# Autonomous ride-on floor scrubber

**Who needs it and why**
Contract cleaners and operators of warehouses, stations and airports cannot staff their night shifts. They want a machine that washes large hard floors alone, and that a person can ride for odd jobs.

**Cleaning**
- At least 4,000 m²/h (working width × speed)
- At least 180 l of clean water per fill; all of it must be taken up again
- Floors carry chips and packing scraps; nobody sweeps first
- On the right, sweeps at least 100 mm beyond the machine's flank
- Scrubbing force adjustable, up to at least 700 N

**Driving and size**
- 4 h of work per charge, drawing at most 2,250 W
- Fits a goods lift 1.4 m wide and 2.4 m deep, and passes under 1.65 m, nobody aboard
- Turns round in a 2.8 m aisle
- Climbs 5 % fully loaded, with a 100 kg driver
- At most 720 kg dry

**Must mate with our docking station**
- Two water spigots 264 mm apart, 227 mm above the floor; they expect guiding mouths of about 112 mm
- Drain, 44 mm, in the middle at 175 mm
- Charging contacts in the middle at 281 mm
- Buffer plates 438 mm apart at 188 mm

**Use and safety**
- Indoors, 5 to 40 °C, wet, alkaline detergents
- Stops for people on every side; IEC 60335-2-72 and IEC 63327
- Cleaners change brushes and wiping rubbers without tools

**Volume and cost**
- 300 machines a year
- Works cost at most €30,000; all tooling together at most €300,000

**The maker**
A builder of special vehicles with its own sheet-metal, machining, welding and assembly shops, and regular suppliers of castings, forgings, mouldings in all common plastics and rubbers, springs, gears, extrusions, coatings and electronics.

**Design reasoning**

## What the brief asks in numbers

- **Rate.** 4,000 m²/h is 1.11 m²/s. An 850 mm scrubbing path at 1.5 m/s gives 1.28 m²/s, or 4,590 m²/h.
- **Weight.** 632 kg dry, 203 l of water, 11 l of detergent and the driver make 946 kg, or 9.3 kN.
- **Ramp.** 5 % takes 463 N, and rolling at 1.5 % another 139 N: 602 N in all.
- **Energy.** 2,250 W for 4 h is 9.0 kWh.

## Choices that set the layout

| Question | Chosen | Rejected, and why |
|---|---|---|
| Drive | One driven wheel in front, steered ±90° | Two driven wheels and a castor turn as tightly, but need two drives, brakes and controllers |
| Steering lock | 90° | 60° needs an aisle of at least 3.0 m |
| Scrubbing | Two counter-rotating rollers, 150 × 850 mm | Two discs need a head at least 425 mm long against 320 mm, and cannot throw scraps into a tray |
| Water | Two rigid tanks behind the seat | One tank with a bladder saves length that the lift doesn't demand, and the bladder would share a space under suction |
| Large shells | Rotomoulded | Injection moulds this large would use up the tooling budget |

With 90° of lock the machine turns about the middle of its rear axle. The side brush's tip sweeps a radius of 1,560 mm and the rear corner 763 mm, so a U-turn takes 2.32 m.

## One wheel that pulls and steers

The wheel is 300 mm across. The ramp needs 602 N × 0.15 m = 90 Nm; the bought hub drive gives 120 Nm continuously and 300 Nm at its peak. Its brake closes without power.

The wheel hangs on a one-sided fork, folded from 15 mm plate. With 4 kN on the wheel and the leg's middle 69.5 mm aside, its 140 mm neck sees 278 Nm / 5,250 mm³ = 53 MPa. Side grip governs, though: 0.8 × 4 kN × 284 mm adds 909 Nm and brings it to 226 MPa, against a yield of 235 MPa. The neck needs thicker plate or a rib, to be sized with shocks before release.

Turning on the spot takes about 4 kN × 0.8 × 25 mm = 80 Nm. A 300 W gearmotor of 32:1 and a gear pair of 90 to 18 teeth give 110 Nm. Two 30207 taper bearings hold the kingpin. Peak traction of 2 kN at the floor loads the lower one with about 2 × 428/54 = 16 kN, and side grip of 3.2 kN with 25 kN, inside its static rating of about 56 kN. Housing, bearings and nut are set on the bench and go in as one cartridge.

## A head that floats

Parallel links carry the head, and a lever under the upper link lifts it. On the floor the link rises off the lever, so the head follows the floor; two springs on the lever's tail pull it down. The actuator therefore sets force, not height. At full travel each spring stretches 28.6 mm at 5.3 N/mm. The pair then pulls 0.30 kN at about 38°, which through the links adds about 0.22 kN to a head of about 540 N.

Lifting takes 540 N × 200 mm = 108 Nm. At an arm of 82 mm this is 1.3 kN, and the actuator gives 2.5 kN. The head also rocks ±2° on a lengthwise pin.

Each roller has a 750 W motor and a 3:1 belt: 7.2 Nm at 950 rpm. The rear roller throws scraps into a tray that slides out to the left. The side brush's arm swings on a rod skewed by 45°, so the lowered brush bears from the wall's side round to the front.

## Taking the water back

The squeegee is a curved bar whose blades reach 1,098 mm across, 124 mm beyond the rollers on each side. It trails its pivot and swings ±25° in bends. A V-shaped guide centres it as it rises.

The dirty tank's inlet is 1,120 mm above the floor. The relief valve opens at 13 kPa, which lifts 1,325 mm of water. That suction puts about 6 kN on the tank's upper front wall (0.45 m²), hence 10 mm walls, hollow ribs and two pipe stays from front to back. Their deflection and creep at 40 °C are still to be worked out, and a tank tried at 13 kPa.

## Frame and materials

Two 60 × 40 × 4 mm rails carry everything. With 8 kN spread over the 1,035 mm wheelbase, each sees 517 Nm / 11,500 mm³ = 45 MPa. The screw access holes lie on the neutral axis.

| Pieces | Material | Process |
|---|---|---|
| Frame, links, levers, brackets | S235 | sawn tube and bar, laser-cut sheet, welded, powder-coated |
| Bumpers, rear skirt, flaps | S235, 3 mm | laser, brake |
| Head housing, squeegee plates, straps, rods | stainless 304 | laser, brake, saw, lathe |
| Kingpin, gears | 42CrMo4 | turned; gears hobbed and hardened |
| Stub axles | C45 | turned |
| Bearing housings, hubs | 6061-T6 | turned |
| Squeegee bar | A356 | sand-cast without cores, milled |
| Blades, curtains | natural rubber | laser-cut; curved ones set warm |
| Tanks, walls, ledges, door, dash, lid | HDPE, 5 to 10 mm | rotomoulded |
| Front cover | ABS, 4 mm | vacuum-formed |
| Corners, pods, nose, dock face, belt guards | ABS, 3 mm | injection-moulded |
| Machine board | FR4 | etched, placed |

Rotomouldings scatter by about 1 % of a length. Their screws go into inserts in closed bosses, so no screw pierces a tank, and most of the steel behind them has slots that point to one fixed point. The bar's suction channel is drafted, so the sand pattern draws without a core. The small ABS covers must line up closely with cameras and couplings, which justifies their moulds.

## Power, eyes and leads

Four batteries of 25.6 V and 80 Ah stand under the seat: 8.19 kWh. Three safety scanners, two at opposite corners and one under the driver's step, watch about 100 mm above the floor. They and two stop buttons act through a safety controller on two contactors in series.

Looms run through 36 mm grommeted holes in the cross members. A hanging loop lets the fork turn from lock to lock, and a bow in the spray hose gives the head its travel. The dock's drain hose falls all the way to its coupling.

Wheels, motors, actuators, batteries, sensors, pumps and seat are bought.

## Building and servicing it

1. Weld and coat the frame; fit scanners and dock couplings.
2. Fit steering cartridge, gearmotor, fork and wheel drive.
3. Fit turbine, lifts, squeegee and rear wheels, then electrics.
4. Fit ledges, tanks, walls, covers, batteries, seat, dash and lid.
5. Hang the head and side brush from below; close up with bumpers, flaps and door.

The flaps swing up for access to the head. Fuses face the cockpit behind a hatch with two thumb screws.

## Check against the brief

| Target | Verdict |
|---|---|
| 4,000 m²/h | Met at 1.5 m/s: 4,590 m²/h. The stopping distance must allow at least 1.31 m/s |
| 180 l, all taken up | Volume met: 203 l clean, 210 l dirty at the float switch, which leaves 7 l for detergent, so dosing must stay below 3.4 %; pick-up to be tested |
| No sweeping first | To be tested with the rollers slowed to save power |
| 100 mm beyond the right flank | Met: about 115 mm past the widest hard point, brush down |
| 700 N scrubbing force | About 760 N estimated; to be tested |
| 4 h at up to 2,250 W | Missed at a constant 2,250 W: 8.19 / 2.25 = 3.6 h. Four hours need a mean below 2,050 W. At their ratings the roller motors and the turbine alone draw about 2.5 kW, so the draw must be limited by slower rollers, at a speed to be worked out for 700 N. A fifth battery, 21 kg more, must give 10.24 / 2.25 = 4.55 h |
| Lift 1.4 × 2.4 m, height 1.65 m | Met: 1.27 × 2.02 m over brush and hose, 1.47 m high |
| 2.8 m aisle | Met: 2.32 m |
| 5 % ramp, 100 kg driver | Torque met with the tools raised: 90 of 120 Nm, or 92 at 967 kg with a fifth battery; wet grip to be tested |
| 720 kg dry | 632 kg calculated, 653 kg with a fifth battery; to be weighed |
| Docking station | Positions met: spigots 264 mm apart at 227 mm, with mouths of 111 mm; drain at 175 mm, contacts at 281 mm, buffers 438 mm apart at 188 mm. Docking to be tested |
| Indoor climate, detergents | To be tested |
| People on every side, standards | To be tested |
| Changes without tools | Met: star knobs hold rollers, side brush and side wipers, and thumb screws hold all blades. Socket screws at the side brush and side blades would need a hexagon key, even if only at the curtain's peg, which runs through the blade |
| Cost and tooling | Not costed. Rotomoulding, cut and folded steel and the single drive serve it, but works cost at 300 a year and quotes for all tooling must be added up against €30,000 and €300,000 before release |

Trade-offs, and what they still call for:

- The main leads rise where a fifth battery would stand. It would leave 4 mm on each side, so they need another way down through the deck, which has to be worked out.
- As water moves from the clean to the dirty tank, its weight shifts back by 0.46 m and takes about 0.9 kN off the driven wheel. No other wheel brakes, so the stopping distance down a wet 5 % ramp with the dirty tank full must be measured forward and in reverse, which unloads that wheel further, and must set the speed and the scanners' fields; this may cost area rate.
- At full scrubbing force the roller motors hold a friction coefficient of only 7.2 / (380 × 0.075) = 0.25 continuously. On rougher floors the computer eases the force until the motors are back at their rated current.
- The strip along the wall is swept, not scrubbed.
- Rollers that catch tipping hang 25 mm above the floor on both sides and limit the sills that can be crossed. The left one alone would catch nothing on the right, where the driver steps in. The right one hangs from the step beam on a 25 mm square bar, clear of the side brush and in the scanner's blind sector. The driver's 1 kN acts 25 mm beside the bar's middle, and 0.3 of it sideways at the roller's foot: (300 N × 347 mm + 1,000 N × 25 mm) / 2,600 mm³ = 50 MPa on the bar.

## Not ready to run alone at night

The model that follows has neither the fifth battery, with its new way for the main leads, nor a roller speed that keeps the draw to 2,250 W, nor a stronger fork neck. The neck, the stopping distance and the tests of stopping for people and to both standards hold up any run among people; run time and the other open tests hold up delivery.

design.py (build123d, millimetres) builds the pieces and their assembly, and ends with product, the parts list, where each made piece names the folder of its shop programs. Its other words: bodies: what moves as one, the first standing still; joins: how the copies of a body hold; joints: a tree, each at 0 in the pose drawn; stops: copies that meet at the end of a range; loops: pins that close a linkage; couples: gears, screws, belts and cables; rolls: how it runs on the floor; springs: their two ends; cables: drawn only; order: each copy with the way it comes from, and how far; show: about six seconds of the product at work; along: threaded on before the wire is fixed; carries: the load of its use; yearly: how many are made in a year; spec: the ratings, loads, sizes and flows of such a product; drives: what moves each axis; tools: tool points with their payload. Part 1 of 7:

FILE: design.py
import math
from functools import cache

from build123d import *


# x runs to the machine's left, y rearward from the bumper's face, z up from the floor.
LEFT, RIGHT, BACK, FORE, UP, DOWN = (1, 0, 0), (-1, 0, 0), (0, 1, 0), (0, -1, 0), (0, 0, 1), (0, 0, -1)
CUT, KEEP = Mode.SUBTRACT, Mode.INTERSECT
PITCH = {3: 0.5, 4: 0.7, 5: 0.8, 6: 1, 8: 1.25, 10: 1.5, 12: 1.75}
CLEAR = {3: 3.4, 4: 4.5, 5: 5.5, 6: 6.6, 8: 9, 10: 11}  # holes that let a screw pass
WELD_NUT = {5: (10, 4, 7), 6: (11, 5, 8), 8: (14, 6.5, 10.5)}  # DIN 929: across flats, height, pilot
PILOT = {d: size[2] + 0.1 for d, size in WELD_NUT.items()}
ROTO_SCATTER = 0.01  # of a length, by shrinkage and warmth


# ---------------------------------------------------------------- sketches and features
def outline(plane, points, r=0):
    """A closed sketch through points (u, v), or (u, v, corner radius); r rounds the other corners."""
    corners = []
    for before, here, after in zip(points[-1:] + points[:-1], points, points[1:] + points[:1]):
        p, radius = Vector(here[:2]), here[2] if len(here) > 2 else r
        a, b = (Vector(before[:2]) - p).normalized(), (Vector(after[:2]) - p).normalized()
        half = math.radians(a.get_angle(b)) / 2
        run = radius / math.tan(half)
        corners.append([p + a * run, p + (a + b).normalized() * (radius / math.sin(half) - radius), p + b * run] if radius else [p])
    edges = []
    for corner, following in zip(corners, corners[1:] + corners[:1]):
        if len(corner) == 3:
            edges.append(Edge.make_three_point_arc(*corner))
        if (following[0] - corner[-1]).length > 1e-6:
            edges.append(Edge.make_line(corner[-1], following[0]))
    return plane * Face(Wire(edges))


def prism(plane, start, end, points, r=0, mode=Mode.ADD):
    """Extrudes a sketch from start to end along its plane's normal."""
    return extrude(outline(plane.offset(start), points, r), end - start, dir=plane.z_dir, mode=mode)


def across(x0, x1, points, r=0, mode=Mode.ADD):
    """Extrudes a side view (y, z)."""
    return prism(Plane.YZ, x0, x1, points, r, mode)


def along(y0, y1, points, r=0, mode=Mode.ADD):
    """Extrudes a front view (x, z)."""
    return prism(Plane.XZ, -y0, -y1, points, r, mode)


def upright(z0, z1, points, r=0, mode=Mode.ADD):
    """Extrudes a plan (x, y)."""
    return prism(Plane.XY, z0, z1, points, r, mode)


def turned(points, r=0, plane=Plane.XY, mode=Mode.ADD):
    """Revolves a half section (radius, z) about the plane's normal."""
    return revolve(outline(Plane(plane.origin, plane.x_dir, -plane.y_dir), points, r), Axis(plane.origin, plane.z_dir), mode=mode)


def rod(d, z0, z1, mode=Mode.ADD):
    """A cylinder along z, at each of the current locations."""
    with Locations((0, 0, (z0 + z1) / 2)):
        return Cylinder(d / 2, abs(z1 - z0), mode=mode)


def drill(sites, d, depth=30, start=1):
    """Holes that begin just above each site and go against its z."""
    with Locations(*sites):
        rod(d, start, -depth, CUT)


def tapped(sites, d, depth):
    """Blind threaded holes, each with four pitches of core hole beyond the thread."""
    drill(sites, d, depth)
    drill(sites, d - PITCH[d], depth + 4 * PITCH[d])


def slots(sites, d, depth, fixed=None):
    """Slots for the screws of a rotomoulding, which scatters and grows by ROTO_SCATTER about a fixed screw, or about the middle of them all."""
    fixed = fixed.position if fixed is not None else sum((s.position for s in sites), Vector()) / len(sites)
    for plane in map(Plane, sites):
        way = (fixed - plane.origin).project_to_plane(Plane((0, 0, 0), z_dir=plane.z_dir))
        run = 2 * math.ceil(round(ROTO_SCATTER * way.length, 1))
        if run:
            prism(Plane(plane.origin, way, plane.z_dir), -depth, 1, square(CLEAR[d] + run, CLEAR[d]), CLEAR[d] / 2, CUT)
        else:
            drill([plane.location], CLEAR[d], depth)


def rect(u0, u1, v0, v1):
    return [(u0, v0), (u1, v0), (u1, v1), (u0, v1)]


def square(w, h):
    return rect(-w / 2, w / 2, -h / 2, h / 2)


def both_sides(half):
    """A symmetric outline from its half at +u."""
    return half + [(-p[0], *p[1:]) for p in half[::-1] if p[0]]


def shifted(points, by, closed=True):
    """The outline with each edge moved to its left, by one distance or by one for each edge."""
    ends = [Vector(p[:2]) for p in points]
    pairs = list(zip(ends, ends[1:] + ends[:1] if closed else ends[1:]))
    lines = [(n := Vector(a.Y - b.Y, b.X - a.X).normalized(), n.dot(a) + d) for (a, b), d in zip(pairs, by if isinstance(by, list) else [by] * len(pairs))]
    meet = lambda m, c, n, d: ((c * n.Y - d * m.Y) / (m.X * n.Y - m.Y * n.X), (d * m.X - c * n.X) / (m.X * n.Y - m.Y * n.X))
    if closed:
        return [meet(*a, *b) for a, b in zip(lines[-1:] + lines, lines)]
    first, last = ends[0] + lines[0][0] * by, ends[-1] + lines[-1][0] * by
    return [(first.X, first.Y), *(meet(*a, *b) for a, b in zip(lines, lines[1:])), (last.X, last.Y)]


def folded(path, t, r=None):
    """The section of a bent sheet whose metal lies left of the path; the inside radius is a corner's own third size, r, or 1.25 t."""
    radii, other = [p[2] if len(p) > 2 else r or 1.25 * t for p in path[1:-1]], shifted(path, t, closed=False)
    lefts = [(b[0] - a[0]) * (c[1] - b[1]) > (b[1] - a[1]) * (c[0] - b[0]) for a, b, c in zip(path, path[1:], path[2:])]
    near = [path[0], *((*p[:2], r + t * left) for p, r, left in zip(path[1:], radii, lefts)), path[-1]]
    far = [other[0], *((*p, r + t * (not left)) for p, r, left in zip(other[1:], radii, lefts)), other[-1]]
    return near + far[::-1]


def bevelled(plane, points, levels, mode=Mode.ADD):
    """An extrusion with flat drafted sides: at each level (height, inset) the anticlockwise outline is set in by one distance, or one for each edge."""
    rings = [[plane.from_local_coords((*p, h)) for p in shifted(points, inset)] for h, inset in levels]
    sides = [[a[i - 1], a[i], b[i], b[i - 1]] for a, b in zip(rings, rings[1:]) for i in range(len(points))]
    return add(Solid(Shell([Face(Wire.make_polygon(ring)) for ring in (rings[0], *sides, rings[-1])])).fix().clean(), mode=mode)


def facet(a, b, c, inside, depth=0):
    """Cuts the part by the plane through three points, set in by depth, and keeps the side of the fourth."""
    normal = (Vector(b) - Vector(a)).cross(Vector(c) - Vector(a)).normalized()
    normal *= -math.copysign(1, normal.dot(Vector(inside) - Vector(a)))
    return split(bisect_by=Plane(Vector(a) - normal * depth, z_dir=normal), keep=Keep.BOTTOM)


def creases(part, least=5):
    """The edges at which the part's faces meet at more than so many degrees."""
    normals = {}
    for face in part.faces():
        for edge in face.edges():
            normals.setdefault(edge, []).append(face.normal_at(edge @ 0.5))
    return [edge for edge, n in normals.items() if len(n) == 2 and n[0].get_angle(n[1]) > least]


def site(point, way, x_dir=None):
    """A place whose z points the given way; for a screw, out of the face under its head."""
    return (Plane(point, x_dir, way) if x_dir else Plane(origin=point, z_dir=way)).location


def sunk(sites, depth):
    return [s * Pos(0, 0, -depth) for s in sites]


def opposite(s):
    """The same site on the machine's other side."""
    p, flip = Plane(s), lambda v: (-v.X, v.Y, v.Z)
    return site(flip(p.origin), flip(p.z_dir), flip(p.x_dir))


def pairs(sites):
    return [*sites, *map(opposite, sites)]


def mirrored(part):
    with BuildPart() as other:
        add(part.mirror(Plane.YZ))
    return other.part


# ---------------------------------------------------------------- sizes of the body
HALF, LENGTH, CORNER = 555, 1944, 120  # over the skirts
SKIRT_LOW, SKIRT_TOP, SKIRT_RISE, SKIRT_T = 128, 287, 0.033, 3
FLAP_FROM, FLAP_TO, FLAP_LOW = 580, 1706, 140
DECK, FLOOR_T, APRON_T, PANEL_T, MOUNT_T = 437, 5, 4, 3, 6  # top of the floor, and the gauges of the plates
SKIN, EDGE, TANK_WALL, TANK_EDGE, SHELL, FORMED = 5, 9, 8, 14, 3, 4  # walls and edge radii of the plastics
VACUUM_WALL, VACUUM_EDGE, RELIEF_KPA = 10, 16, 13  # of the dirty tank; 13 kPa lift a full hose of water 1325, and its inlet is 1120 high
INNER, ARCH_X, TANK_X, BODY_X, FLARE_X = 365, 450, 465, 469, 489  # cockpit wall; outer faces of door, tank, side wall and its shoulder
RISE = 0.11  # of all upper lines toward the rear
LEDGE_Z, LEDGE_RISE, LEDGE_END, LEDGE_GAP = 371, 0.095, 576, 1  # the ledges lie clear above the skirts, and are free to grow over them
LEDGE_SEAM, LEDGE_PLAY = 10, 6  # what their scatter needs between two ledges, and behind the deck
SILL_Z, SILL_RISE, SILL_BACK = 393, 0.081, 1822  # top of the side ledges
COVER_X, COVER_FLARE, COVER_CREASE, COVER_FACET = 303, 1 / 6, 278, 25  # the front cover widens toward its top
COVER_LINE = [(70, 380), (4, 440), (4, 935), (272, 1127)]
COVER_RUN, COVER_CORNER, COVER_SEAL = 343, (292, 1098), (13, 8)  # up the slope to its top edge, from which a seal reaches the dash; its top corners
DOORWAY = [(104, 768), (310, 436), (620, 468), (696, 625), (696, 1116), (374, 1080), (104, 886)]
ARCH_LINE = [(0, 788), (70, 762), (286, LEDGE_Z + LEDGE_RISE * 286), (640, LEDGE_Z + LEDGE_RISE * 640), (730, 617), (730, 1012), (849, 1275), (0, 1275)]
WALL_LINE = [(646, DECK), (1210, DECK), (1420, 676), (1420, 1300), (864, 1300), (734, 1013), (734, 616)]
DIRTY_LINE = [(1216, DECK), (1725, DECK), (1858, 595), (1893, 714), (1902, 900), (1865, 1157 + RISE * 440), (1425, 1157), (1425, 674)]
FRESH_X, FRESH_TOP, PILLAR_Y = 349, 1190, 348  # the driver steps in on the right, behind the pillar
FRESH_LINE = [(893, DECK), (1208, DECK), (1418, 676), (1418, FRESH_TOP), (1056, FRESH_TOP), (1014, 826), (893, 826)]  # 200 l
BEAD_W, BEAD_FLANK, BEAD_X = 36, 16, (100, 265)  # the hollow ribs of the tanks
LID_Z, LID_TOP, LID_FRONT, LID_BACK, LID_X = 1012, 1112, 1440, 1868, 480
LUG_Y, LID_PIVOT, LID_LUG, LID_NOTCH = 1474, 73, (250, 357), 1500  # the pivot stands above the tank's top
LUG_PLAY = {1: 1, -1: 13}  # the left lug locates the lid, and the right notch takes the scatter of lid and tank
DASH_Z, DASH_TOP, DASH_FOOT, DASH_BROW = 1128, 1250, 284, 359
WHEEL_HUB, WHEEL_TILT = Vector(0, 383, 1308), 20  # hand wheel
SEAT_Z, BOX_FRONT = 833, 667
ARCH_FRONT, ARCH_BEND = COVER_X + 3, 333  # the inner face of arch and pillar runs out from the cover to the cockpit wall
ARCH_FLARE = (INNER - ARCH_FRONT) / ARCH_BEND


def skirt_line(y):
    return SKIRT_TOP + SKIRT_RISE * y


def apron_z(y, depth=0):
    return skirt_line(y) + LEDGE_GAP - depth


def ledge_top(y):
    return LEDGE_Z + LEDGE_RISE * y


def rising(x, y, z):
    """A point of one of the upper lines, which has the height z at the bumper."""
    return x, y, z + RISE * y


def sloping(z, rise):
    """A plane that has the height z at the bumper and rises toward the rear."""
    return Plane((0, 0, z), LEFT, (0, -rise, 1))


def on(plane, x, y, height=0):
    """The site at x, y on a sloping plane, raised off it by height."""
    return Plane((x, y, plane.origin.Z - y * plane.z_dir.Y / plane.z_dir.Z), LEFT, plane.z_dir).offset(height).location


def under(s):
    return s * Rot(180, 0, 0)


def shoulder(section):
    """Keeps what lies within a front view (x, z) that rises toward the rear."""
    return extrude(outline(Plane.XZ, section), 2100, dir=(0, 1, RISE), mode=KEEP)


APRON, LEDGE_FACE, TANK_TOP, LID_FACE = sloping(SKIRT_TOP + LEDGE_GAP, SKIRT_RISE), sloping(LEDGE_Z, LEDGE_RISE), sloping(1157 - RISE * 1425, RISE), sloping(LID_TOP, RISE)
COLUMN = Plane(WHEEL_HUB, LEFT, (0, math.sin(math.radians(WHEEL_TILT)), math.cos(math.radians(WHEEL_TILT))))
DASH_FRONT = Plane((0, DASH_FOOT, DASH_Z), LEFT, (0, DASH_Z - DASH_TOP, DASH_BROW - DASH_FOOT))
DASH_REAR, DASH_DESK = Plane((0, 560, 1165), RIGHT, (0, 85, 90)), Plane((0, 525, 1172), RIGHT, (0, 100, 155))  # the desk leaves room for fingers under the wheel
COVER_FACES = [Plane((0, *a), LEFT, (0, a[1] - b[1], b[0] - a[0])) for a, b in zip(COVER_LINE, COVER_LINE[1:])]  # chin, front, slope
CHIN, FRONT, SLOPE = COVER_FACES
POD_FRONT = Plane((TANK_X + 3, 1748, 1160), (0, 0.41, -1), (0.25, -1, -0.41))  # the rear pod's face; its x runs down the window

# ---------------------------------------------------------------- sizes of the running gear
RAIL_X, RAIL, RAIL_Y = 280, (40, 60, 4), (130, 1790)
RAIL_LOW = DECK - FLOOR_T - RAIL[1]
RAIL_Z = RAIL_LOW + RAIL[1] / 2
CROSS_Y = (150, 585, 890, 1285, 1590)
STEER_Y, DRIVE_R, DRIVE_W = 385, 150, 100
AXLE_Y, REAR_R, REAR_X, REAR_W = 1420, 180, 400, 80
MODULE, GEAR_TEETH, PINION_TEETH, BACKLASH = 2.5, 90, 18, 0.25
PINION_Y = STEER_Y - MODULE * (GEAR_TEETH + PINION_TEETH) / 2
FORK_Z, FORK_T, FORK_X, GEAR_W, PLATE_T = 311, 15, 62, 20, 15
GEAR_Z, PLATE_Z = FORK_Z + FORK_T, RAIL_LOW - PLATE_T
STEER, PINION = Pos(0, STEER_Y, 0), Pos(0, PINION_Y, 0)
STEER_RANGE, STOP_R = 90, 88
LINK, LINK_Z, LINK_X, LINK_T, LEVER, LUG_T, ROD_D = 200, (242, 322), 104, 8, 88, 5, 16
LUG_GAP = 2  # a bush's flange and the play that welded lugs need
LUG_X = LINK_X + LINK_T + LUG_GAP
LUG_PLANES = lambda reach: (reach, -reach - LUG_T)
HEAD_Y, SQUEEGEE_Y, ACTUATOR, LUG_REACH = 640, 1535, 190, 40  # frame pivots of the two lifts; pin to pin
LIFTS = ((HEAD_Y, 1), (SQUEEGEE_Y, -1))  # the head's links trail, the squeegee's lead
FLOAT, TAIL, SPRING_X, HOOK_R = 16, (125, -74), 22, 6  # degrees that a link may rise off its lever; where the pressure springs hook on the head's lever
ROLL_D, ROLL_L, BEAM = 35, 70, (50, 30, 3)  # the sleeves on which head and squeegee rock; the box tube of their beams
ROLL_REACH = ROLL_L / 2 + LUG_GAP
ROLLER_Y, ROLLER_Z, ROLLER_D, ROLLER_L, HOOD_X, HOOD_Z, END_T = (850, 1020), 105, 150, 850, 428, 192, 4
BELT_PITCH, BELT_TEETH, PULLEY_TEETH, BELT_C, GUARD_R = 5, 100, (20, 60), 146.53, 55.5
WIPER_X = 500
SWING_Y, BAR_Y, BAR_R, BAR_W, BAR_Z, BAR_ANGLE, BLADE_T, STRAP_T = 1300, 1845, 815, 50, (40, 88), 39.3, 4, 2
GUIDE_ROLLER, GUIDE_Y, GUIDE_NOTCH, GUIDE_WING = (1600, 199), 1593, (18.3, 230, 276), (150, 201)  # the V that centres the rising squeegee: half widths and heights
BRUSH_AT, BRUSH_R, BRUSH_PIVOT, ARM_Z, ARM_HALF = (-427, 204), 269, (210, 190), 150, 57
BRUSH = Pos(*BRUSH_AT, 0) * Rot(0, 0, -45)  # its arm lies along this y, so that the lowered brush bears on the floor from the wall's side round to the front
BRUSH_LEVER_X, BRUSH_FLOAT, HEEL = 36, 8, 44  # the arm may rise off its lever by so many degrees
TURBINE_AT, GASKET_T, GASKET_SEAT = (-182, 1480), 10, 5  # the standpipe squeezes the gasket by 3
DRAIN_HOSE, SUCTION_HOSE, DOSING_HOSE, DRAIN_Z = 45, 51, 9, 384  # outside diameters, on tails of 38, 44 and 6
DOCK_Y, FUNNEL_X, FUNNEL_Z, PIPE_Z, BRACE_X, DOCK_EYES = 78, 132, 227, 175, 205, (86, 208)

# ---------------------------------------------------------------- places
at_ends = lambda places, holes: [p * h for p in places for h in holes]
ring = lambda r, n, z=0, start=45: [Rot(0, 0, start + 360 * k / n) * Pos(r, 0, z) for k in range(n)]
HINGE_R, HINGE_L, HINGE_W, HINGE_HOLE, LEAF_T = 5, 64, 32, 23, 2.5
LEAF_SLOT, KNUCKLE, FLOATING_KNUCKLE = 4.5, 32, 24  # a fixed leaf shifts so far each way on its screws; a flap's rear knuckle floats as the ledge warms
DOOR_AXIS, FLAP_X = (ARCH_X + HINGE_R, 696 - HINGE_R), 516
DOOR_HINGES = [site((*DOOR_AXIS, z), DOWN, RIGHT) for z in (670, 1072)]
FLAP_HINGES = [site(on(APRON, s * FLAP_X, y, -HINGE_R).position, APRON.y_dir * s, (-s, 0, 0)) for s in (1, -1) for y in (755, 1600)]
FLAP_LEAVES = [h * Rot(0, 0, 180) for h in FLAP_HINGES]
fixed_holes = lambda hinges: [h * site((HINGE_HOLE, HINGE_R - LEAF_T, z), FORE) for h in hinges for z in (-20, 20)]
moving_holes = lambda hinges, knuckle=KNUCKLE: [h * site((HINGE_HOLE, LEAF_T - HINGE_R, s * (knuckle / 2 - 5)), BACK) for h in hinges for s in (-1, 1)]
POST_SCREWS, DOOR_SCREWS, SILL_SCREWS = fixed_holes(DOOR_HINGES), moving_holes(DOOR_HINGES), fixed_holes(FLAP_HINGES)
CATCH, STRIKE, GRIP = site((392, 104, 828), BACK, LEFT), site((ARCH_X - 38, 168, 828), RIGHT), site((ARCH_X - 19, 148, 828), FORE, UP)
CATCH_SCREWS = [CATCH * Pos(-9, v, 4) for v in (-22, 22)]

BUMPER_SCREWS = pairs([site((273, 0, 233), FORE), site((414, 0, 233), FORE), site((HALF, 152, 259), LEFT), site((HALF, 361, 272), LEFT)])
SKIRT_SCREWS = pairs([site((HALF, 1775, 282), LEFT), site((480, LENGTH, 295), BACK), site((110, LENGTH, 295), BACK)])
APRON_SCREWS = pairs([under(on(APRON, x, y, -APRON_T)) for x, y in ((345, 55), (505, 330), (345, 540))])
LEDGE_SCREWS, TAIL_SCREWS = pairs([site((BODY_X - FLOOR_T, y, RAIL_Z), RIGHT) for y in (720, 1210, 1680)]), pairs([under(on(APRON, 170, 1880, -APRON_T))])
WALL_SCREWS = pairs([site((INNER - PANEL_T, y, z), RIGHT) for y, z in ((790, 500), (790, 790), (1180, 500), (1270, 790))])
ARCH_SCREWS = [site((INNER - PANEL_T, 713, z), RIGHT) for z in (660, 790)]
on_arch = lambda y: (ARCH_FRONT + ARCH_FLARE * y, y)
PILLAR_SCREWS = [site((s * on_arch(318)[0], 318, z), (-s, ARCH_FLARE, 0)) * Pos(0, 0, FLOOR_T) for s, z in ((1, 1078), (-1, 1078), (-1, 800), (-1, 500))]
FRESH_SCREWS = pairs([site((215, y, DECK - FLOOR_T), DOWN) for y in (950, 1170)])
DIRTY_SCREWS = pairs([site((215, y, DECK - FLOOR_T), DOWN) for y in (1340, 1670)])
DIRTY_MIDDLE = Pos((DIRTY_SCREWS[0].position + DIRTY_SCREWS[3].position) / 2)
DIRTY_SCREWS += [site((Pos(*TURBINE_AT, DECK - FLOOR_T) * Rot(0, 0, a) * Pos(80, 0, 0)).position, DOWN) for a in (60, 120, 270)]  # three more hold the standpipe down on the turbine's gasket
DASH_SCREWS = pairs([site((x, y, DASH_Z - FLOOR_T), DOWN) for x, y in ((70, 405), (325, 470))])
SEAT_PLATE_SCREWS = [*pairs([site((345, y, SEAT_Z), UP) for y in (720, 875)]), *pairs([site((200, BOX_FRONT - 20, DECK + APRON_T), UP)])]
SEAT_SCREWS = pairs([site((140, y, SEAT_Z - APRON_T), DOWN) for y in (700, 890)])
CONSOLE_Y, FOOT = 295, 5.5  # 666 of knee room from the backrest
on_console = lambda x, z, way=LEFT: site((x, CONSOLE_Y, z), FORE, way)
DETERGENT, DETERGENT_TOP = rect(215, 346, CONSOLE_Y + FLOOR_T, 545), 830  # it stands in the cockpit, behind the door
DETERGENT_SCREWS = [on_console(310, z) for z in (500, 770)]


def cover_screw(face, x, run):
    """A site on the left facet of one face of the front cover."""
    return face.location * Pos(COVER_CREASE, run, 0) * Rot(0, COVER_FACET, 0) * Pos(x, 0, 0)


COVER_SCREWS = pairs([cover_screw(CHIN, 14, 32), cover_screw(FRONT, 14, 91), cover_screw(FRONT, 14, 295), cover_screw(SLOPE, 24, 205)])
CORNER_TOP_Y, CORNER_Y, CORNER_DRAFT = 72, 114, 1
CORNER_SIDE = Plane((ARCH_X - 3, 85, 0), (math.sin(math.radians(CORNER_DRAFT)), math.cos(math.radians(CORNER_DRAFT)), 0), (math.cos(math.radians(CORNER_DRAFT)), -math.sin(math.radians(CORNER_DRAFT)), 0))
CORNER_BOSSES = [site((x, y - SHELL, z), FORE) for x, y, z in ((348, CORNER_TOP_Y, 736), (392, CORNER_TOP_Y, 730), (340, CORNER_Y, 512))]
CORNER_SCREWS = pairs([*CORNER_BOSSES, CORNER_SIDE.location * Pos(112, 432, 0)])
CORNER_FEET = pairs([on(LEDGE_FACE, x, y, PANEL_T) for x, y in ((368, 150), (400, 205))])
CORNER_EARS = pairs([site((COVER_CREASE - 1 + PANEL_T, 140, z), LEFT) for z in (457, 485)])
POD_DEPTH = 26
POD_SCREWS = pairs([POD_FRONT.location * Pos(u, v, 0) for u, v in ((40, 28), (200, 34))])
POD_MOUNTS = pairs([site((TANK_X + PANEL_T, y, z), LEFT) for y, z in ((1772, 1138), (1799, 1072))])
NOSE_Y, NOSE_GAP = 328, 5  # the nose's bracket stands on spacers that come through the cover from a stay of the frame
NOSE_FEET = pairs([SLOPE.location * Pos(38, run, PANEL_T) for run in (287, 318)])
NOSE_SCREWS = [site((x, 313, 1273), UP) for x in (-36, 0, 36)]
CAMERA_GLAND = SLOPE.location * Pos(64, 322, 0)
LIDAR_AT = SLOPE.location * Pos(0, 310, PANEL_T)
LIDAR_SCREWS = pairs([under(LIDAR_AT * Pos(15, 0, -PANEL_T))])
CAMERAS = [*pairs([site((409, CORNER_Y, 567), FORE, UP)]), *pairs([POD_FRONT.location * Pos(112, 62, -POD_DEPTH)]), site((0, NOSE_Y, 1241), FORE, LEFT)]
CAMERA_SCREWS = [under(c * Pos(u, 0, -PANEL_T)) for c in CAMERAS for u in (-33, 33)]
STEP_X, STEP_Y, SCANNER_BACK = BODY_X - 13, 612, 52
# Three scanners see all round, 100 above the floor: two from opposite corners, and one from under the driver's step
SCANNERS = [Pos(465, 188, 84) * Rot(0, 0, 45), Pos(-508, 1897, 84) * Rot(0, 0, 225), Pos(-STEP_X - SCANNER_BACK, STEP_Y, 84) * Rot(0, 0, -90)]
SCANNER_HOLES = [site((u, SCANNER_BACK + MOUNT_T, 76), BACK) for u in (-25, 25)]
SCANNER_SCREWS = at_ends(SCANNERS, SCANNER_HOLES)
DOCK_SCREWS = pairs([site((171, 0, 289), FORE), site((62, 0, 260), FORE)])
FUNNELS, BUFFERS = pairs([site((FUNNEL_X, 0, FUNNEL_Z), FORE)]), pairs([site((219, 0, 188), FORE)])
DOCK_PIPE, DOCK_PAD = site((0, DOCK_Y + MOUNT_T, PIPE_Z), BACK, LEFT), site((0, 0, 281), FORE, LEFT)
DOCK_PORTS = pairs([site((FUNNEL_X, DOCK_Y + MOUNT_T, FUNNEL_Z), BACK, UP)])
PIPE_TURN = 60  # of the drain coupling's flange, whose screws pass its elbow
PORT_SCREWS = [p * Pos(u, 0, 4) for p in (*DOCK_PORTS, DOCK_PIPE * Rot(0, 0, PIPE_TURN)) for u in (-33, 33)]
PAD_SCREWS = [DOCK_PAD * Pos(u, 0, 4) for u in (-32, 32)]
MARKER_BAY = 12  # each side marker lies so deep in its ledge
MARKERS = [*pairs([site((198, 4, 873), FORE, LEFT)]), *pairs([site((330, 0, 270), FORE, LEFT)]), *pairs([site((HALF - SKIRT_T - MARKER_BAY, 1125, 367), LEFT, APRON.y_dir)])]
MARKERS = [m if Plane(m).y_dir.Z > 0 else m * Rot(0, 0, 180) for m in MARKERS]
STEM = 18  # lamps, name plates and grips clip into two holes so far from their middle
marker_stems = lambda markers: [m * Pos(u, 0, 0) for m in markers for u in (-STEM, STEM)]
BADGE_BED, BADGE_DEPTH = (96, 110), 2  # the name plate lies in a shallow bed of the front cover
BADGE_AT, SIDE_BADGES = site((0, 4 + BADGE_DEPTH, 718), FORE, LEFT), [site((s * (BODY_X - 2), 1075, 842), (s, 0, 0), (0, s, 0)) for s in (1, -1)]
LEDGE_BEVEL = Plane((0, SKIRT_T, 346), LEFT, (0, 346 - ledge_top(70), 70 - SKIRT_T))
LAMP_SCREWS = pairs([LEDGE_BEVEL.location * Pos(97, 34, 3)])
STOPS = [site((262, 440, DASH_TOP), UP), on(LID_FACE, 121, 1706, PANEL_T)]
PANEL_SCREWS = pairs([on(LID_FACE, 160, y, PANEL_T) for y in (1560, 1752)])
PANEL_PLUG, BEACON_AT = on(LID_FACE, -112, 1712, PANEL_T), on(LID_FACE, 0, 1722, PANEL_T)
ANTENNA = on(LID_FACE, 22, 1761, PANEL_T)
BEACON_SCREWS = [under(BEACON_AT * Pos(u, 0, -PANEL_T)) for u in (-11, 11)]
DISPLAY_AT = DASH_DESK.location * Pos(225, 62, 0)
DISPLAY_SCREWS = [DISPLAY_AT * Pos(u, 0, 4) for u in (-85, 85)]
LID_LUGS, LUG_HOLES = [on(TANK_TOP, s * sum(LID_LUG) / 2, LUG_Y) for s in (1, -1)], [Pos(u, 8, 49) for u in (-32, 32)]
LUG_SCREWS = at_ends(LID_LUGS, LUG_HOLES)
LUG_CLEAR = 7  # ISO 273 coarse, for inserts in a rotomoulding
LUG_INSERTS, LUG_SET = sunk(LUG_SCREWS, LUG_HOLES[0].position.Z), site((0, -22, LID_PIVOT), FORE)
LID_PINS = pairs([site(on(TANK_TOP, 453, LUG_Y, LID_PIVOT).position, LEFT)])
LID_GLAND, LAMP_GLAND = under(on(sloping(LID_Z, RISE), -215, 1475)), site((BODY_X, 1110, 400), RIGHT)
HATCH_AT, COLLAR, COLLAR_L = on(TANK_TOP, 0, 1680), (280, 16.6), 60  # a ring of PE 100 pipe, SDR 17, keeps the hatch flat
HATCH = (COLLAR[0] + 0.2, COLLAR[0] + 0.2, COLLAR[0] / 2 + 0.1)
STAY, STAY_L = (50, 4.6), 478  # two lengths of PE 100 pipe, SDR 11, hold the tank's front and back apart
STAYS = [site((0, DIRTY_LINE[6][0] - 3, z), BACK, LEFT) for z in (745, 960)]

COLUMN_L, SENSOR_L, CHEEK_X, STAY_T = 290, 48, 48, 10
COLUMN_FOOT = COLUMN.location * Pos(0, 0, -COLUMN_L)
COLUMN_SCREWS = [COLUMN_FOOT * Pos(u, v, 6) for u in (-33, 33) for v in (-25, 25)]
HOUSING_SCREWS = [STEER * s for s in ring(55.5, 4, RAIL_LOW + 10)]
CAP_SCREWS = [STEER * s for s in ring(41, 4, 452)]
ENCODER_SCREWS = [STEER * s for s in ring(22, 2, 465, 0)]
FORK_SCREWS = [under(STEER * s) for s in ring(34, 4, FORK_Z)]
FORK_PIN = under(STEER * ring(34, 1, FORK_Z, 180)[0])
DRIVE_AT = site((0, STEER_Y, DRIVE_R), LEFT, BACK)
DRIVE_SCREWS = [DRIVE_AT * s for s in ring(78, 6, FORK_X + FORK_T, 0)]
GEARMOTOR_SCREWS = [under(PINION * s) for s in ring(32.5, 4, PLATE_Z)]
STOP_SCREWS = [STEER * Pos(0, STOP_R, GEAR_Z + GEAR_W), *(under(STEER * Rot(0, 0, s * (STEER_RANGE + 12.5)) * Pos(0, STOP_R, PLATE_Z)) for s in (1, -1))]
AXLES = [site((s * REAR_X, AXLE_Y, REAR_R), (s, 0, 0), BACK) for s in (1, -1)]

PIVOTS = [site((0, y + s * reach, z), LEFT, BACK) for y, s in LIFTS for reach in (0, LINK) for z in LINK_Z]
LINKS = [site((0, y, z), (s, 0, 0), (0, s, 0)) for y, s in LIFTS for z in LINK_Z]
in_brush = lambda x, y, z, way, x_dir: BRUSH * site((x, y, z), way, x_dir)
BRUSH_ROD, BRUSH_SLOPE = in_brush(0, *BRUSH_PIVOT, LEFT, BACK), SKIRT_RISE * Plane(BRUSH).y_dir.Y
under_apron = lambda x, y: apron_z((BRUSH * Pos(x, y, 0)).position.Y, APRON_T + 0.05)
BRUSH_LUG_Y = BRUSH_PIVOT[0] - ACTUATOR
BRUSH_LUG_Z = under_apron(BRUSH_LEVER_X + LINK_T / 2, BRUSH_LUG_Y) - LUG_REACH
BRUSH_LUG = in_brush(BRUSH_LEVER_X, BRUSH_LUG_Y, BRUSH_LUG_Z, (0, -BRUSH_SLOPE, 1), LEFT)
ACTUATORS = [*(site((0, y + s * ACTUATOR, LINK_Z[1] + LEVER), (0, -s, 0), LEFT) for y, s in LIFTS), in_brush(BRUSH_LEVER_X, BRUSH_LUG_Y, BRUSH_LUG_Z, BACK, RIGHT)]
ACROSS = [Vector(LEFT), Vector(LEFT), Plane(BRUSH).x_dir]  # the axes of the three lifts
ACTUATOR_PINS = [site((a * Pos(0, 0, reach)).position, -way, Vector(UP).cross(way)) for a, way in zip(ACTUATORS, ACROSS) for reach in (0, ACTUATOR)]
LEVERS, LEVER_HALF, BRUSH_LEVER_HALF = LINKS[1::2], LINK_X - 1.8, ARM_HALF - APRON_T - 4 - 1.8
ROLLS = [site((0, y, z), BACK, LEFT) for y, z in ((sum(ROLLER_Y) / 2, HOOD_Z + BEAM[0] / 2), (1742, BAR_Z[1] + MOUNT_T + ROLL_D / 2), GUIDE_ROLLER)]  # head and squeegee rock on the first two
at_both_ends = lambda at, reach: [at * Pos(0, 0, reach), under(at) * Pos(0, 0, reach)]
BUSH_SETS = {**{f"link {k}": [end * Pos(u, 0, LINK_X + LINK_T) for end in (LINKS[k - 1], under(LINKS[k - 1])) for u in (0, LINK)] for k in (1, 2, 4)}, "brush arm": at_both_ends(BRUSH_ROD, ARM_HALF),
             "brush lever": at_both_ends(BRUSH_ROD, BRUSH_LEVER_HALF),
             **{f"lever {k + 1}": at_both_ends(at, LEVER_HALF) for k, at in enumerate(LEVERS)}, **{f"roll {k + 1}": at_both_ends(at, ROLL_L / 2) for k, at in enumerate(ROLLS)}}
CLIPS = [end * Pos(0, 0, reach + LUG_T + 0.5) for p, reach in (*((p, LUG_X) for p in PIVOTS), (BRUSH_ROD, ARM_HALF + LUG_GAP), *((p, ROLL_REACH) for p in ROLLS)) for end in (p, p * Rot(0, 180, 0))]
PRESSURE_ENDS = [[(LEVERS[0] * Pos(*end, x)).position for end in (TAIL, (LINK, 0))] for x in (SPRING_X, -SPRING_X)]

DRIVES = [site((s * HOOD_X, y, ROLLER_Z), (s, 0, 0), (0, s, 0)) for s, y in zip((1, -1), ROLLER_Y)]  # each roller's driven end, on the end plate's inner face
IDLER = ROLLER_Y[1] - ROLLER_Y[0]
IDLERS = [d * Pos(IDLER, 0, 0) for d in DRIVES]  # the other roller's free end, on the same plate
HUB_HOLES, MOTOR_HOLES = ring(35, 4, END_T), [Pos(u, BELT_C + v, END_T) for u in (-28, 28) for v in (-28, 28)]
GUARD_HOLES, KNOB_HOLES = [Pos(u, 72, END_T + SHELL) for u in (-12, 12)], [Pos(u, 98, 2 * END_T) for u in (-55, 55)]
SPACER_HOLES = [Pos(u, 70, END_T) for u in (-90, IDLER + 90)]
WIPER_KNOBS = at_ends(DRIVES, [h * Pos(0, 0, WIPER_X - HOOD_X - END_T) for h in SPACER_HOLES])
BLADE_SCREWS = pairs([site((WIPER_X, y, 76), LEFT) for y in (965, 1030)])
WIPER_LINE = [(WIPER_X, 1118), (WIPER_X, 745), (440, 690), (340, 690)]
CURTAIN_KNOBS = pairs([site((385, WIPER_LINE[-1][1] - BLADE_T - STRAP_T, 76), FORE)])
CLAMP_T, SLANT = 6, Vector(WIPER_LINE[1]) - Vector(WIPER_LINE[2])
# Curtain and strap hang on the tips of two screws that come through the carrier from inside.
CURTAIN_PEGS = pairs([site((WIPER_X - PANEL_T - BLADE_T - CLAMP_T, 832, 76), RIGHT), site(Vector(*WIPER_LINE[1], 76) - SLANT * 0.4, (-SLANT.Y, SLANT.X, 0), SLANT) * Pos(0, 0, PANEL_T)])
LATCHES, LATCH_PIVOT, CLAW = [site((s * WIPER_X, 905, 78), (s, 0, 0), BACK) for s in (1, -1)], (7, 0, 4.5), -42
LATCH_SCREWS = at_ends(LATCHES, [Pos(0, v, 2) for v in (-12, 12)])
TRAY_LINE, TRAY_X = [(1125, 60), (1208, 60), (1231, 93), (1231, HOOD_Z - PANEL_T), (1125, HOOD_Z - PANEL_T)], 415
TRAY_KNOBS, TRAY_DRAINS = [site((370, 1178, HOOD_Z), UP)], [site((x, 1163, TRAY_LINE[0][1]), DOWN) for x in range(-300, 301, 100)]

BAR = Pos(0, BAR_Y - BAR_R, 0)
round_bar = lambda angle, r, z: BAR * Rot(0, 0, -angle) * Pos(0, r, z)
STRAP_ANGLES = (-38, -23, -8, 8, 23, 38)
STRAP_SCREWS = [round_bar(a, BAR_R + s * (BAR_W / 2 + BLADE_T + STRAP_T), 62) * Rot(-90 * s, 0, 0) for s in (1, -1) for a in STRAP_ANGLES]
BAR_KNOBS = pairs([round_bar(8.5, BAR_R, BAR_Z[1] + 6)])
END_ROLLERS = pairs([round_bar(35.5, BAR_R, BAR_Z[1] + APRON_T), round_bar(39, BAR_R, BAR_Z[1] + APRON_T), Pos(526, 1738, BAR_Z[1] + APRON_T)])
SWING, SWING_RANGE, ARM_TOP, ARM_T, ARM_W, BASE_Z = Pos(0, SWING_Y, 0), 25, 178, 6, 60, 184
SWING_STOPS = pairs([under(SWING * Rot(0, 0, -SWING_RANGE) * Pos(ARM_W / 2 + 8, 105, BASE_Z))])
ANCHORS = pairs([under(SWING * Pos(106, -35, BASE_Z)), under(SWING * Pos(36, 62, ARM_TOP - ARM_T))])
SPRING_ENDS = [[Vector(a.position.X, a.position.Y, 158) for a in ANCHORS[k:k + 2]] for k in (0, 2)]
SLEEVE_D, SLEEVE_Z, BEAM_HOLE = 38, (141, 182.5), site((0, BEAM[1] / 2, 28), BACK)  # the tube under the squeegee's arm
BEAM_L = ROLLS[1].position.Y + ROLL_REACH + LUG_T + 3 - SWING_Y + BEAM_HOLE.position.Z
BEAM_AT = site((0, SWING_Y - BEAM_HOLE.position.Z, ARM_TOP - ARM_T - BEAM[1] / 2), BACK, RIGHT)
SWING_END, CASTORS, CASTOR_AXLE = under(Pos(0, SWING_Y, SLEEVE_Z[0] - 1.6)), [Pos(x, 1740, BAR_Z[1] + MOUNT_T) for x in (165, -165)], (0, 16, -48)
BRUSH_SCREWS = [under(BRUSH * s) for s in ring(42, 4, ARM_Z)]
TIP_ROLLERS = [site((320, 255, 55), LEFT), site((-420, STEP_Y, 55), RIGHT)]

under_deck = lambda x, y: site((x, y, DECK - FLOOR_T), DOWN, BACK)
on_rail = lambda s, z: site((s * (COVER_CREASE - 4), 85, z), (-s, 0, 0), (0, 0, s))
UNITS = {  # cased units on two screw feet: place, size (along the feet, across, high)
    "Traction controller": (on_console(-160, 560), (150, 120, 60)), "Brush controller": (on_console(160, 560), (150, 120, 56)),
    "Steering drive": (on_rail(1, 590), (110, 80, 40)), "Converter": (on_rail(1, 745), (110, 70, 36)),
    "Computer": (on_console(170, 900, DOWN), (190, 130, 60)), "Safety controller": (on_rail(-1, 590), (110, 80, 50)),
    "Modem": (on_rail(-1, 745), (110, 70, 30)), "Dock relay": (on_console(-15, 870), (80, 50, 56)),
    "Contactor": (on_console(-65, 690), (62, 70, 66)), "Contactor-2": (on_console(35, 690), (62, 70, 66)),
    "Main fuse": (on_console(-150, 695, UP), (110, 56, 36)), "Fuse box": (on_console(-15, 790), (120, 60, 40)),
    "Charger": (on_console(-190, 915, UP), (260, 150, 110)), "Pedal": (site((-170, 390, DECK), UP, BACK), (110, 70, 70)),
    "Detergent pump": (under_deck(-20, 1000), (50, 50, 55)), "Water pump": (under_deck(130, 1010), (130, 70, 70)), "Water valve": (under_deck(40, 1150), (70, 44, 60)),
    "Side brush drive": (on_console(-200, 468), (70, 44, 30)), "Horn": (under_deck(380, 1000), (70, 70, 40))}
FUSE_FIELDS = {"Main fuse": (94, 40), "Fuse box": (104, 44)}  # the fuses face the cockpit through windows in the console, behind a hatch
FUSE_HATCH, HATCH_GAP = rect(-205, 88, 616, 834), 2
UNIT_SCREWS = [at * Pos(s * (size[0] / 2 + 8), 0, FOOT) for at, size in UNITS.values() for s in (-1, 1)]
feet_on = lambda way: [s for s in UNIT_SCREWS if (Plane(s).z_dir - Vector(way)).length < 0.01]
to_driver = lambda x, z, height=0: site((x, CONSOLE_Y + FLOOR_T + height, z), BACK, RIGHT)
KEY_SWITCH, ISOLATOR, MAINS_INLET, EARTH = DASH_REAR.location * Pos(-250, 60, 0), on_console(-232, 658), to_driver(-232, 750), on_console(-252, 708)
EARTH_SCREW, HOOD_SCREWS = sunk([EARTH], -0.8), pairs([to_driver(55, 510, PANEL_T), site((55, 488, DECK + PANEL_T), UP)])
HATCH_SCREWS, HORN_BUTTON = [to_driver(x, 740, HATCH_GAP + PANEL_T) for x in (-184, 72)], DASH_DESK.location * Pos(-130, 62, 0)
BOARD_AT, BOARD = on_console(175, 705) * Pos(0, 0, 10), (160, 110)
BOARD_HOLES = [Pos(u * (BOARD[0] / 2 - 5), v * (BOARD[1] / 2 - 5), 0) for u in (-1, 1) for v in (-1, 1)]
BATTERY = (136, 190, 360)
BATTERIES = [Pos(x, 790, DECK) for x in (-280, 280, -140, 140)]
BATTERY_SCREWS = at_ends(BATTERIES, [Pos(u, -BATTERY[1] / 2 - 12, 8) for u in (-48, 48)])
TURBINE = site((*TURBINE_AT, DECK - FLOOR_T), DOWN, BACK)
TURBINE_SCREWS = [TURBINE * s for s in ring(74, 3, FOOT, 0)]
FRESH_OUTLET, FRESH_INLET, DRAIN = site((130, 1150, DECK), DOWN), site((-60, 1150, DECK), DOWN), site((160, 1500, DECK), DOWN, FORE)
SUCTION_INLET = site((0, 1902 - 37 * 220 / (DIRTY_LINE[5][1] - 900), 1120), (0, DIRTY_LINE[5][1] - 900, 37), DOWN)
RINSE, DOSING = site((165, 1680, DECK), DOWN), site((244, 515, DECK), DOWN)
HAND_DRAINS = [site((100, 1668, DECK), DOWN, BACK), site((-120, 975, DECK), DOWN, BACK)]  # of the dirty and the fresh tank
DRAIN_CAPS = [Pos(x, 0, 0) * SUCTION_INLET * Pos(-15, 0, 0) for x in (BEAD_X[0], -BEAD_X[0])]
FILLERS = [site((-200, 1240, FRESH_TOP), UP), site((280, 480, DETERGENT_TOP), UP)]
FLOATS, RELIEF = [site((60, 1130, FRESH_TOP), UP), on(TANK_TOP, -290, 1600), site((280, 370, DETERGENT_TOP), UP)], on(TANK_TOP, 290, 1600)
FLOAT_L = (730, 210, 365)  # how far each reaches down into its tank

INSERTS = {  # heat-set inserts by thread, each in a closed boss that a pull pin of the mould forms, so that no wall is pierced
    "Front ledge": {"M8": sunk(APRON_SCREWS, APRON_T), "M6": sunk(CORNER_FEET, PANEL_T), "M5": sunk(LAMP_SCREWS, 3)},
    "Left ledge": {"M8": sunk(LEDGE_SCREWS[:3], FLOOR_T) + sunk(TAIL_SCREWS[:1], APRON_T), "M5": sunk(SILL_SCREWS[:4], LEAF_T)},
    "Right ledge": {"M8": sunk(LEDGE_SCREWS[3:], FLOOR_T) + sunk(TAIL_SCREWS[1:], APRON_T), "M5": sunk(SILL_SCREWS[4:], LEAF_T)},
    "Left arch": {"M8": sunk(ARCH_SCREWS, PANEL_T) + sunk(PILLAR_SCREWS[:1], FLOOR_T), "M5": sunk(POST_SCREWS, LEAF_T) + sunk(CATCH_SCREWS, 4)},
    "Right pillar": {"M8": sunk(PILLAR_SCREWS[1:], FLOOR_T)},
    "Left door": {"M5": sunk(DOOR_SCREWS, LEAF_T) + [STRIKE]},
    "Left wall": {"M8": sunk(WALL_SCREWS[:4], PANEL_T)},
    "Right wall": {"M8": sunk(WALL_SCREWS[4:], PANEL_T)},
    "Fresh tank": {"M8": sunk(FRESH_SCREWS, FLOOR_T)},
    "Dirty tank": {"M8 wide": sunk(DIRTY_SCREWS, FLOOR_T), "M6 wide": sunk(POD_MOUNTS, PANEL_T) + LUG_INSERTS},
    "Lid": {"M5": sunk(PANEL_SCREWS, PANEL_T)},
    "Dash": {"M8": sunk(DASH_SCREWS, FLOOR_T), "M5": sunk(DISPLAY_SCREWS, 4)},
    "Detergent tank": {"M8": sunk(DETERGENT_SCREWS, FLOOR_T)},
    "Debris tray": {"M8": sunk(TRAY_KNOBS, PANEL_T)}}
# Thread, diameter and depth of the cored hole, and the round of its end. The knurl is larger, and the insert 1 shorter; the wide ones bear the dirty tank's lasting loads.
INSERT_SIZE, KNURL = {"M5": (5, 8, 12, 3), "M6": (6, 10, 14, 3), "M8": (8, 12, 16, 3), "M6 wide": (6, 16, 14, 7.5), "M8 wide": (8, 16, 16, 7.5)}, 0.5
PORTS = {  # their other holes: sites, diameter, depth
    "Dirty tank": [([site((*TURBINE_AT, DECK), DOWN), SUCTION_INLET], 50, 12), (HAND_DRAINS[:1], 44, 12), ([DRAIN, RELIEF], 40, 12), ([RINSE], 22, 12), (FLOATS[1:2], 16, 12),
                   ([*map(under, STAYS), *sunk(STAYS, -STAY_L)], STAY[0], 20)],
    "Fresh tank": [(FILLERS[:1], 50, 12), (HAND_DRAINS[1:], 44, 12), ([FRESH_OUTLET, FRESH_INLET], 22, 12), (FLOATS[:1], 16, 12)],
    "Detergent tank": [(FILLERS[1:], 50, 10), (FLOATS[2:], 16, 10), ([DOSING], 12, 10)],
    "Debris tray": [(TRAY_DRAINS, 7, 8)],
    "Left ledge": [(marker_stems(MARKERS[4:5]), 9, 8), ([LAMP_GLAND], 24, 8)],
    "Left wall": [(marker_stems(SIDE_BADGES[:1]), 9, 8)],
    "Left door": [(marker_stems([GRIP]), 9, 8)],
    "Lid": [(sunk(LID_PINS, -20), 12.3, 130), (sunk(LID_PINS, 195), 12.3, 32), ([LID_GLAND], 20, 8), (sunk([STOPS[1], PANEL_PLUG, BEACON_AT], PANEL_T), 40, 8), (sunk([ANTENNA], PANEL_T), 25, 8)],
    "Dash": [([COLUMN.location * Pos(0, 0, -55)], 38, 150), ([STOPS[0], KEY_SWITCH, HORN_BUTTON], 22.5, 8), ([DISPLAY_AT], 20, 8)],
    "Front cover": [(COVER_SCREWS, 6.6, 6), (marker_stems([*MARKERS[:2], BADGE_AT]), 9, 6), ([CHIN.location * Pos(0, 28, 0)], 13, 8),
                    (sunk(NOSE_FEET, PANEL_T), 12, 6), (sunk([LIDAR_AT], PANEL_T), 46, 6), ([CAMERA_GLAND], 16, 6)]}


def drillings(name):
    return PORTS.get(name, [])


INSERT_NOSE, BOSS_TOE = 3, {SKIN: 1.2, TANK_WALL: 1.2, VACUUM_WALL: 0.3}  # a rounder tip needs a longer pin; how far the melt climbs a boss's foot


def insert_pins(name, wall=0):
    """The pull pins that core the inserts' holes or, with a wall, the closed bosses that the melt lays round them."""
    pins = []
    for kind, sites in INSERTS[name].items():
        _, hole, depth, nose = INSERT_SIZE[kind]
        lay = wall + 0.55 * (wall > SKIN)  # a thick wall builds up a little more on the hot pin
        r, low, toe = hole / 2 + lay, INSERT_NOSE - nose - depth - lay, -lay - BOSS_TOE.get(wall, 0)
        with BuildPart(mode=Mode.PRIVATE) as pin:
            turned([(0, low), (r, low, nose + (wall + 2 * lay) / 3), *([(r, toe), (r + 3, toe + 3), (r + 3, 1)] if wall else [(r, 1)]), (0, 1)])
        pins += [s * pin.part for s in sites]
    return pins


# ---------------------------------------------------------------- rotomouldings
def hollowed(skin, wall, name):
    """The moulding's even wall, with its closed bosses and its holes."""
    add(skin)
    add(skin.solid().offset_3d([], -wall).fix() - insert_pins(name, wall), mode=CUT)
    add(insert_pins(name), mode=CUT)
    for sites, d, depth in drillings(name):
        drill(sites, d, depth)


def beads(places, points, depths):
    """Hollow ribs with sloping flanks: a side view is sunk at each x, and each of its edges runs out by its own depth."""
    for x in places:
        bevelled(Plane.YZ.offset(x), points, [(-BEAD_W / 2 - BEAD_FLANK, depths), (-BEAD_W / 2, 0), (BEAD_W / 2, 0), (BEAD_W / 2 + BEAD_FLANK, depths)], CUT)


def window(at, w, h, r, depth=12):
    prism(Plane(at), -depth, 5, square(w, h), r, CUT)

@cache
def arch_skin(door=True):
    inside, knee, peak = (400, 500, 800), (ARCH_X, 86, 905), (ARCH_X, 364, 1104)
    with BuildPart() as p:
        across(300, 480, ARCH_LINE)
        upright(300, 1300, [(ARCH_FRONT, 0), (500, 0), (500, 900), (INNER, 900), (INNER, ARCH_BEND)], mode=KEEP)
        shoulder([(290, 200), (ARCH_X, 200), (ARCH_X, peak[2] - RISE * peak[1]), (398, 1112), (290, 1112)])
        facet((311, 25, 0), (311, 25, 900), knee, inside)
        facet((311, 25, 940), knee, peak, inside)
        across(290, 500, DOORWAY if door else [(PILLAR_Y, 300), (900, 300), (900, 1300), (425, 1300), (425, 1060), (PILLAR_Y, 960)], mode=CUT)
        fillet(creases(p.part), EDGE)
        if door:  # a shallow bed for the upper hinge
            bevelled(Plane.YZ, [(680, 1016), (712, 1016), (734, 1044), (738, 1112), (680, 1108)], [(ARCH_X - 2, 4), (ARCH_X + 0.5, -1)], CUT)
    return p.part


@cache
def make_left_arch():
    with BuildPart() as p:
        hollowed(arch_skin(), SKIN, "Left arch")
        for at in sunk(ARCH_SCREWS, PANEL_T):  # in the narrow door post the bosses join both walls
            for s in (1, -1):
                along(at.position.Y + 7 * s, at.position.Y + 14 * s, rect(INNER + 4, INNER + 15, at.position.Z - 4.3, at.position.Z + 4.3))
    return p.part


def make_right_pillar():
    with BuildPart() as p:
        hollowed(arch_skin(False).mirror(Plane.YZ), SKIN, "Right pillar")
    return p.part


@cache
def door_skin(grip=True):
    edge = shifted(DOORWAY, [4, 4, 4, 2 * HINGE_R, 4, 4, 4])
    dish = [(312, 538), (760, 535), (760, 1024), (344, 965), (258, 906), (270, 623)]  # it runs out at the rear edge
    with BuildPart() as p:
        across(ARCH_X - 38, ARCH_X, [*edge, (edge[6][0], 866), (148, 866), (148, 790), (edge[0][0], 790)])
        bevelled(Plane.YZ, dish, [(ARCH_X - 7, [16, 16, 14, 22, 30, 22]), (ARCH_X + 1, 0)], CUT)
        fillet(creases(p.part, 40), EDGE)
        for z in (803, 828, 853) if grip else ():
            bevelled(Plane.YZ, rect(162, 190, z - 3, z + 3), [(ARCH_X - 0.5, 0), (ARCH_X + 1, 2)])
    return p.part


@cache
def make_left_door():
    with BuildPart() as p:
        hollowed(door_skin(False), SKIN, "Left door")
        add(door_skin().split(Plane.YZ.offset(ARCH_X)))
    return p.part


@cache
def wall_skin():
    with BuildPart() as p:
        across(INNER, 500, WALL_LINE)
        shoulder([(300, 200), (BODY_X, 200), (BODY_X, 948), (FLARE_X, 1054), (410, 1106), (300, 1106)])
        bevelled(Plane.YZ, shifted(WALL_LINE, [-50, -50, -50, -50, 0, 0, 0]), [(300, 0), (440, 0), (510, [0, 0, 0, 0, 70, 90, 70])], KEEP)
        facet((BODY_X, 680, 473), (BODY_X, 1276, 517), (BODY_X - 18, 680, 433), (400, 1000, 800))
        fillet(creases(p.part), EDGE)
        bevelled(Plane(SIDE_BADGES[0]), square(262, 124), [(0, 7), (3, 0)], CUT)
    return p.part


@cache
def make_left_wall():
    with BuildPart() as p:
        hollowed(wall_skin(), SKIN, "Left wall")
    return p.part


def make_right_wall():
    return mirrored(make_left_wall())


@cache
def dirty_tank_skin():
    ends, front, ribs = [0, 50, 50, 50, 50, 20, 32, 32], [(1350, 650), (1461, 740)], [s * x for x in BEAD_X for s in (1, -1)]
    with BuildPart() as p:
        bevelled(Plane.YZ, DIRTY_LINE, [(-TANK_X, ends), (40 - TANK_X, 0), (TANK_X - 40, 0), (TANK_X, ends)])
        # Beads stiffen front, back and floor against the suction, and two of them prop the top
        beads(ribs[:2], [*front, (1461, 1020), (1580, 1260), (1350, 1260)], [0, 60, 60, 0, 0])
        beads(ribs[2:], [*front, (1461, 1090), (1350, 1180)], [0, 40, 0, 0])
        beads(ribs, [(1180, 470), (1310, 500), (1405, 608), (1390, 680), (1300, 680)], [0, 32, 0, 0, 0])
        beads(ribs, [(1990, 600), (1990, 1130), (1850, 1070), (1850, 660)], [0, 0, 64, 0])
        beads((-310, 0, 310), [(1150, 360), (1690, 360), (1610, DECK + 24), (1150, DECK + 24)], [0, 0, 28, 0])
        fillet(creases(p.part), VACUUM_EDGE)
    return p.part


def make_dirty_tank():  # its float switch stops the turbine at 210 l, and a valve keeps the suction under 13 kPa
    with BuildPart() as p:
        hollowed(dirty_tank_skin(), VACUUM_WALL, "Dirty tank")
        window(HATCH_AT, *HATCH)
    return p.part


def make_hatch_collar():
    return make_ring(COLLAR[0] - 2 * COLLAR[1], COLLAR[0], -COLLAR_L, 0)


@cache
def make_tank_stay():  # it passes both walls, and is welded from outside
    return make_ring(STAY[0] - 2 * STAY[1], STAY[0], 0, STAY_L)


@cache
def fresh_tank_skin():
    with BuildPart() as p:
        across(-FRESH_X, FRESH_X, FRESH_LINE)
        beads((-180, 0, 180), [(1500, 660), (1500, 1170), (1394, 1110), (1394, 720)], [0, 0, 28, 0])
        fillet(creases(p.part), TANK_EDGE)
    return p.part


def make_fresh_tank():
    with BuildPart() as p:
        hollowed(fresh_tank_skin(), TANK_WALL, "Fresh tank")
    return p.part


@cache
def detergent_tank_skin():
    with BuildPart() as p:
        upright(DECK, DETERGENT_TOP, DETERGENT)
        fillet(p.edges(), TANK_EDGE)
    return p.part


def make_detergent_tank():  # 10 l
    with BuildPart() as p:
        hollowed(detergent_tank_skin(), SKIN, "Detergent tank")
    return p.part


@cache
def debris_tray_skin():
    with BuildPart() as p:
        across(-TRAY_X, TRAY_X, TRAY_LINE)
        fillet(creases(p.part), TANK_EDGE)
    return p.part


TRAY_MOUTH, TRAY_GRIP = (site((0, TRAY_LINE[0][0], 132), FORE, LEFT), 780, 60, 15), (site((TRAY_X, 1178, 150), LEFT, BACK), 70, 28, 12)
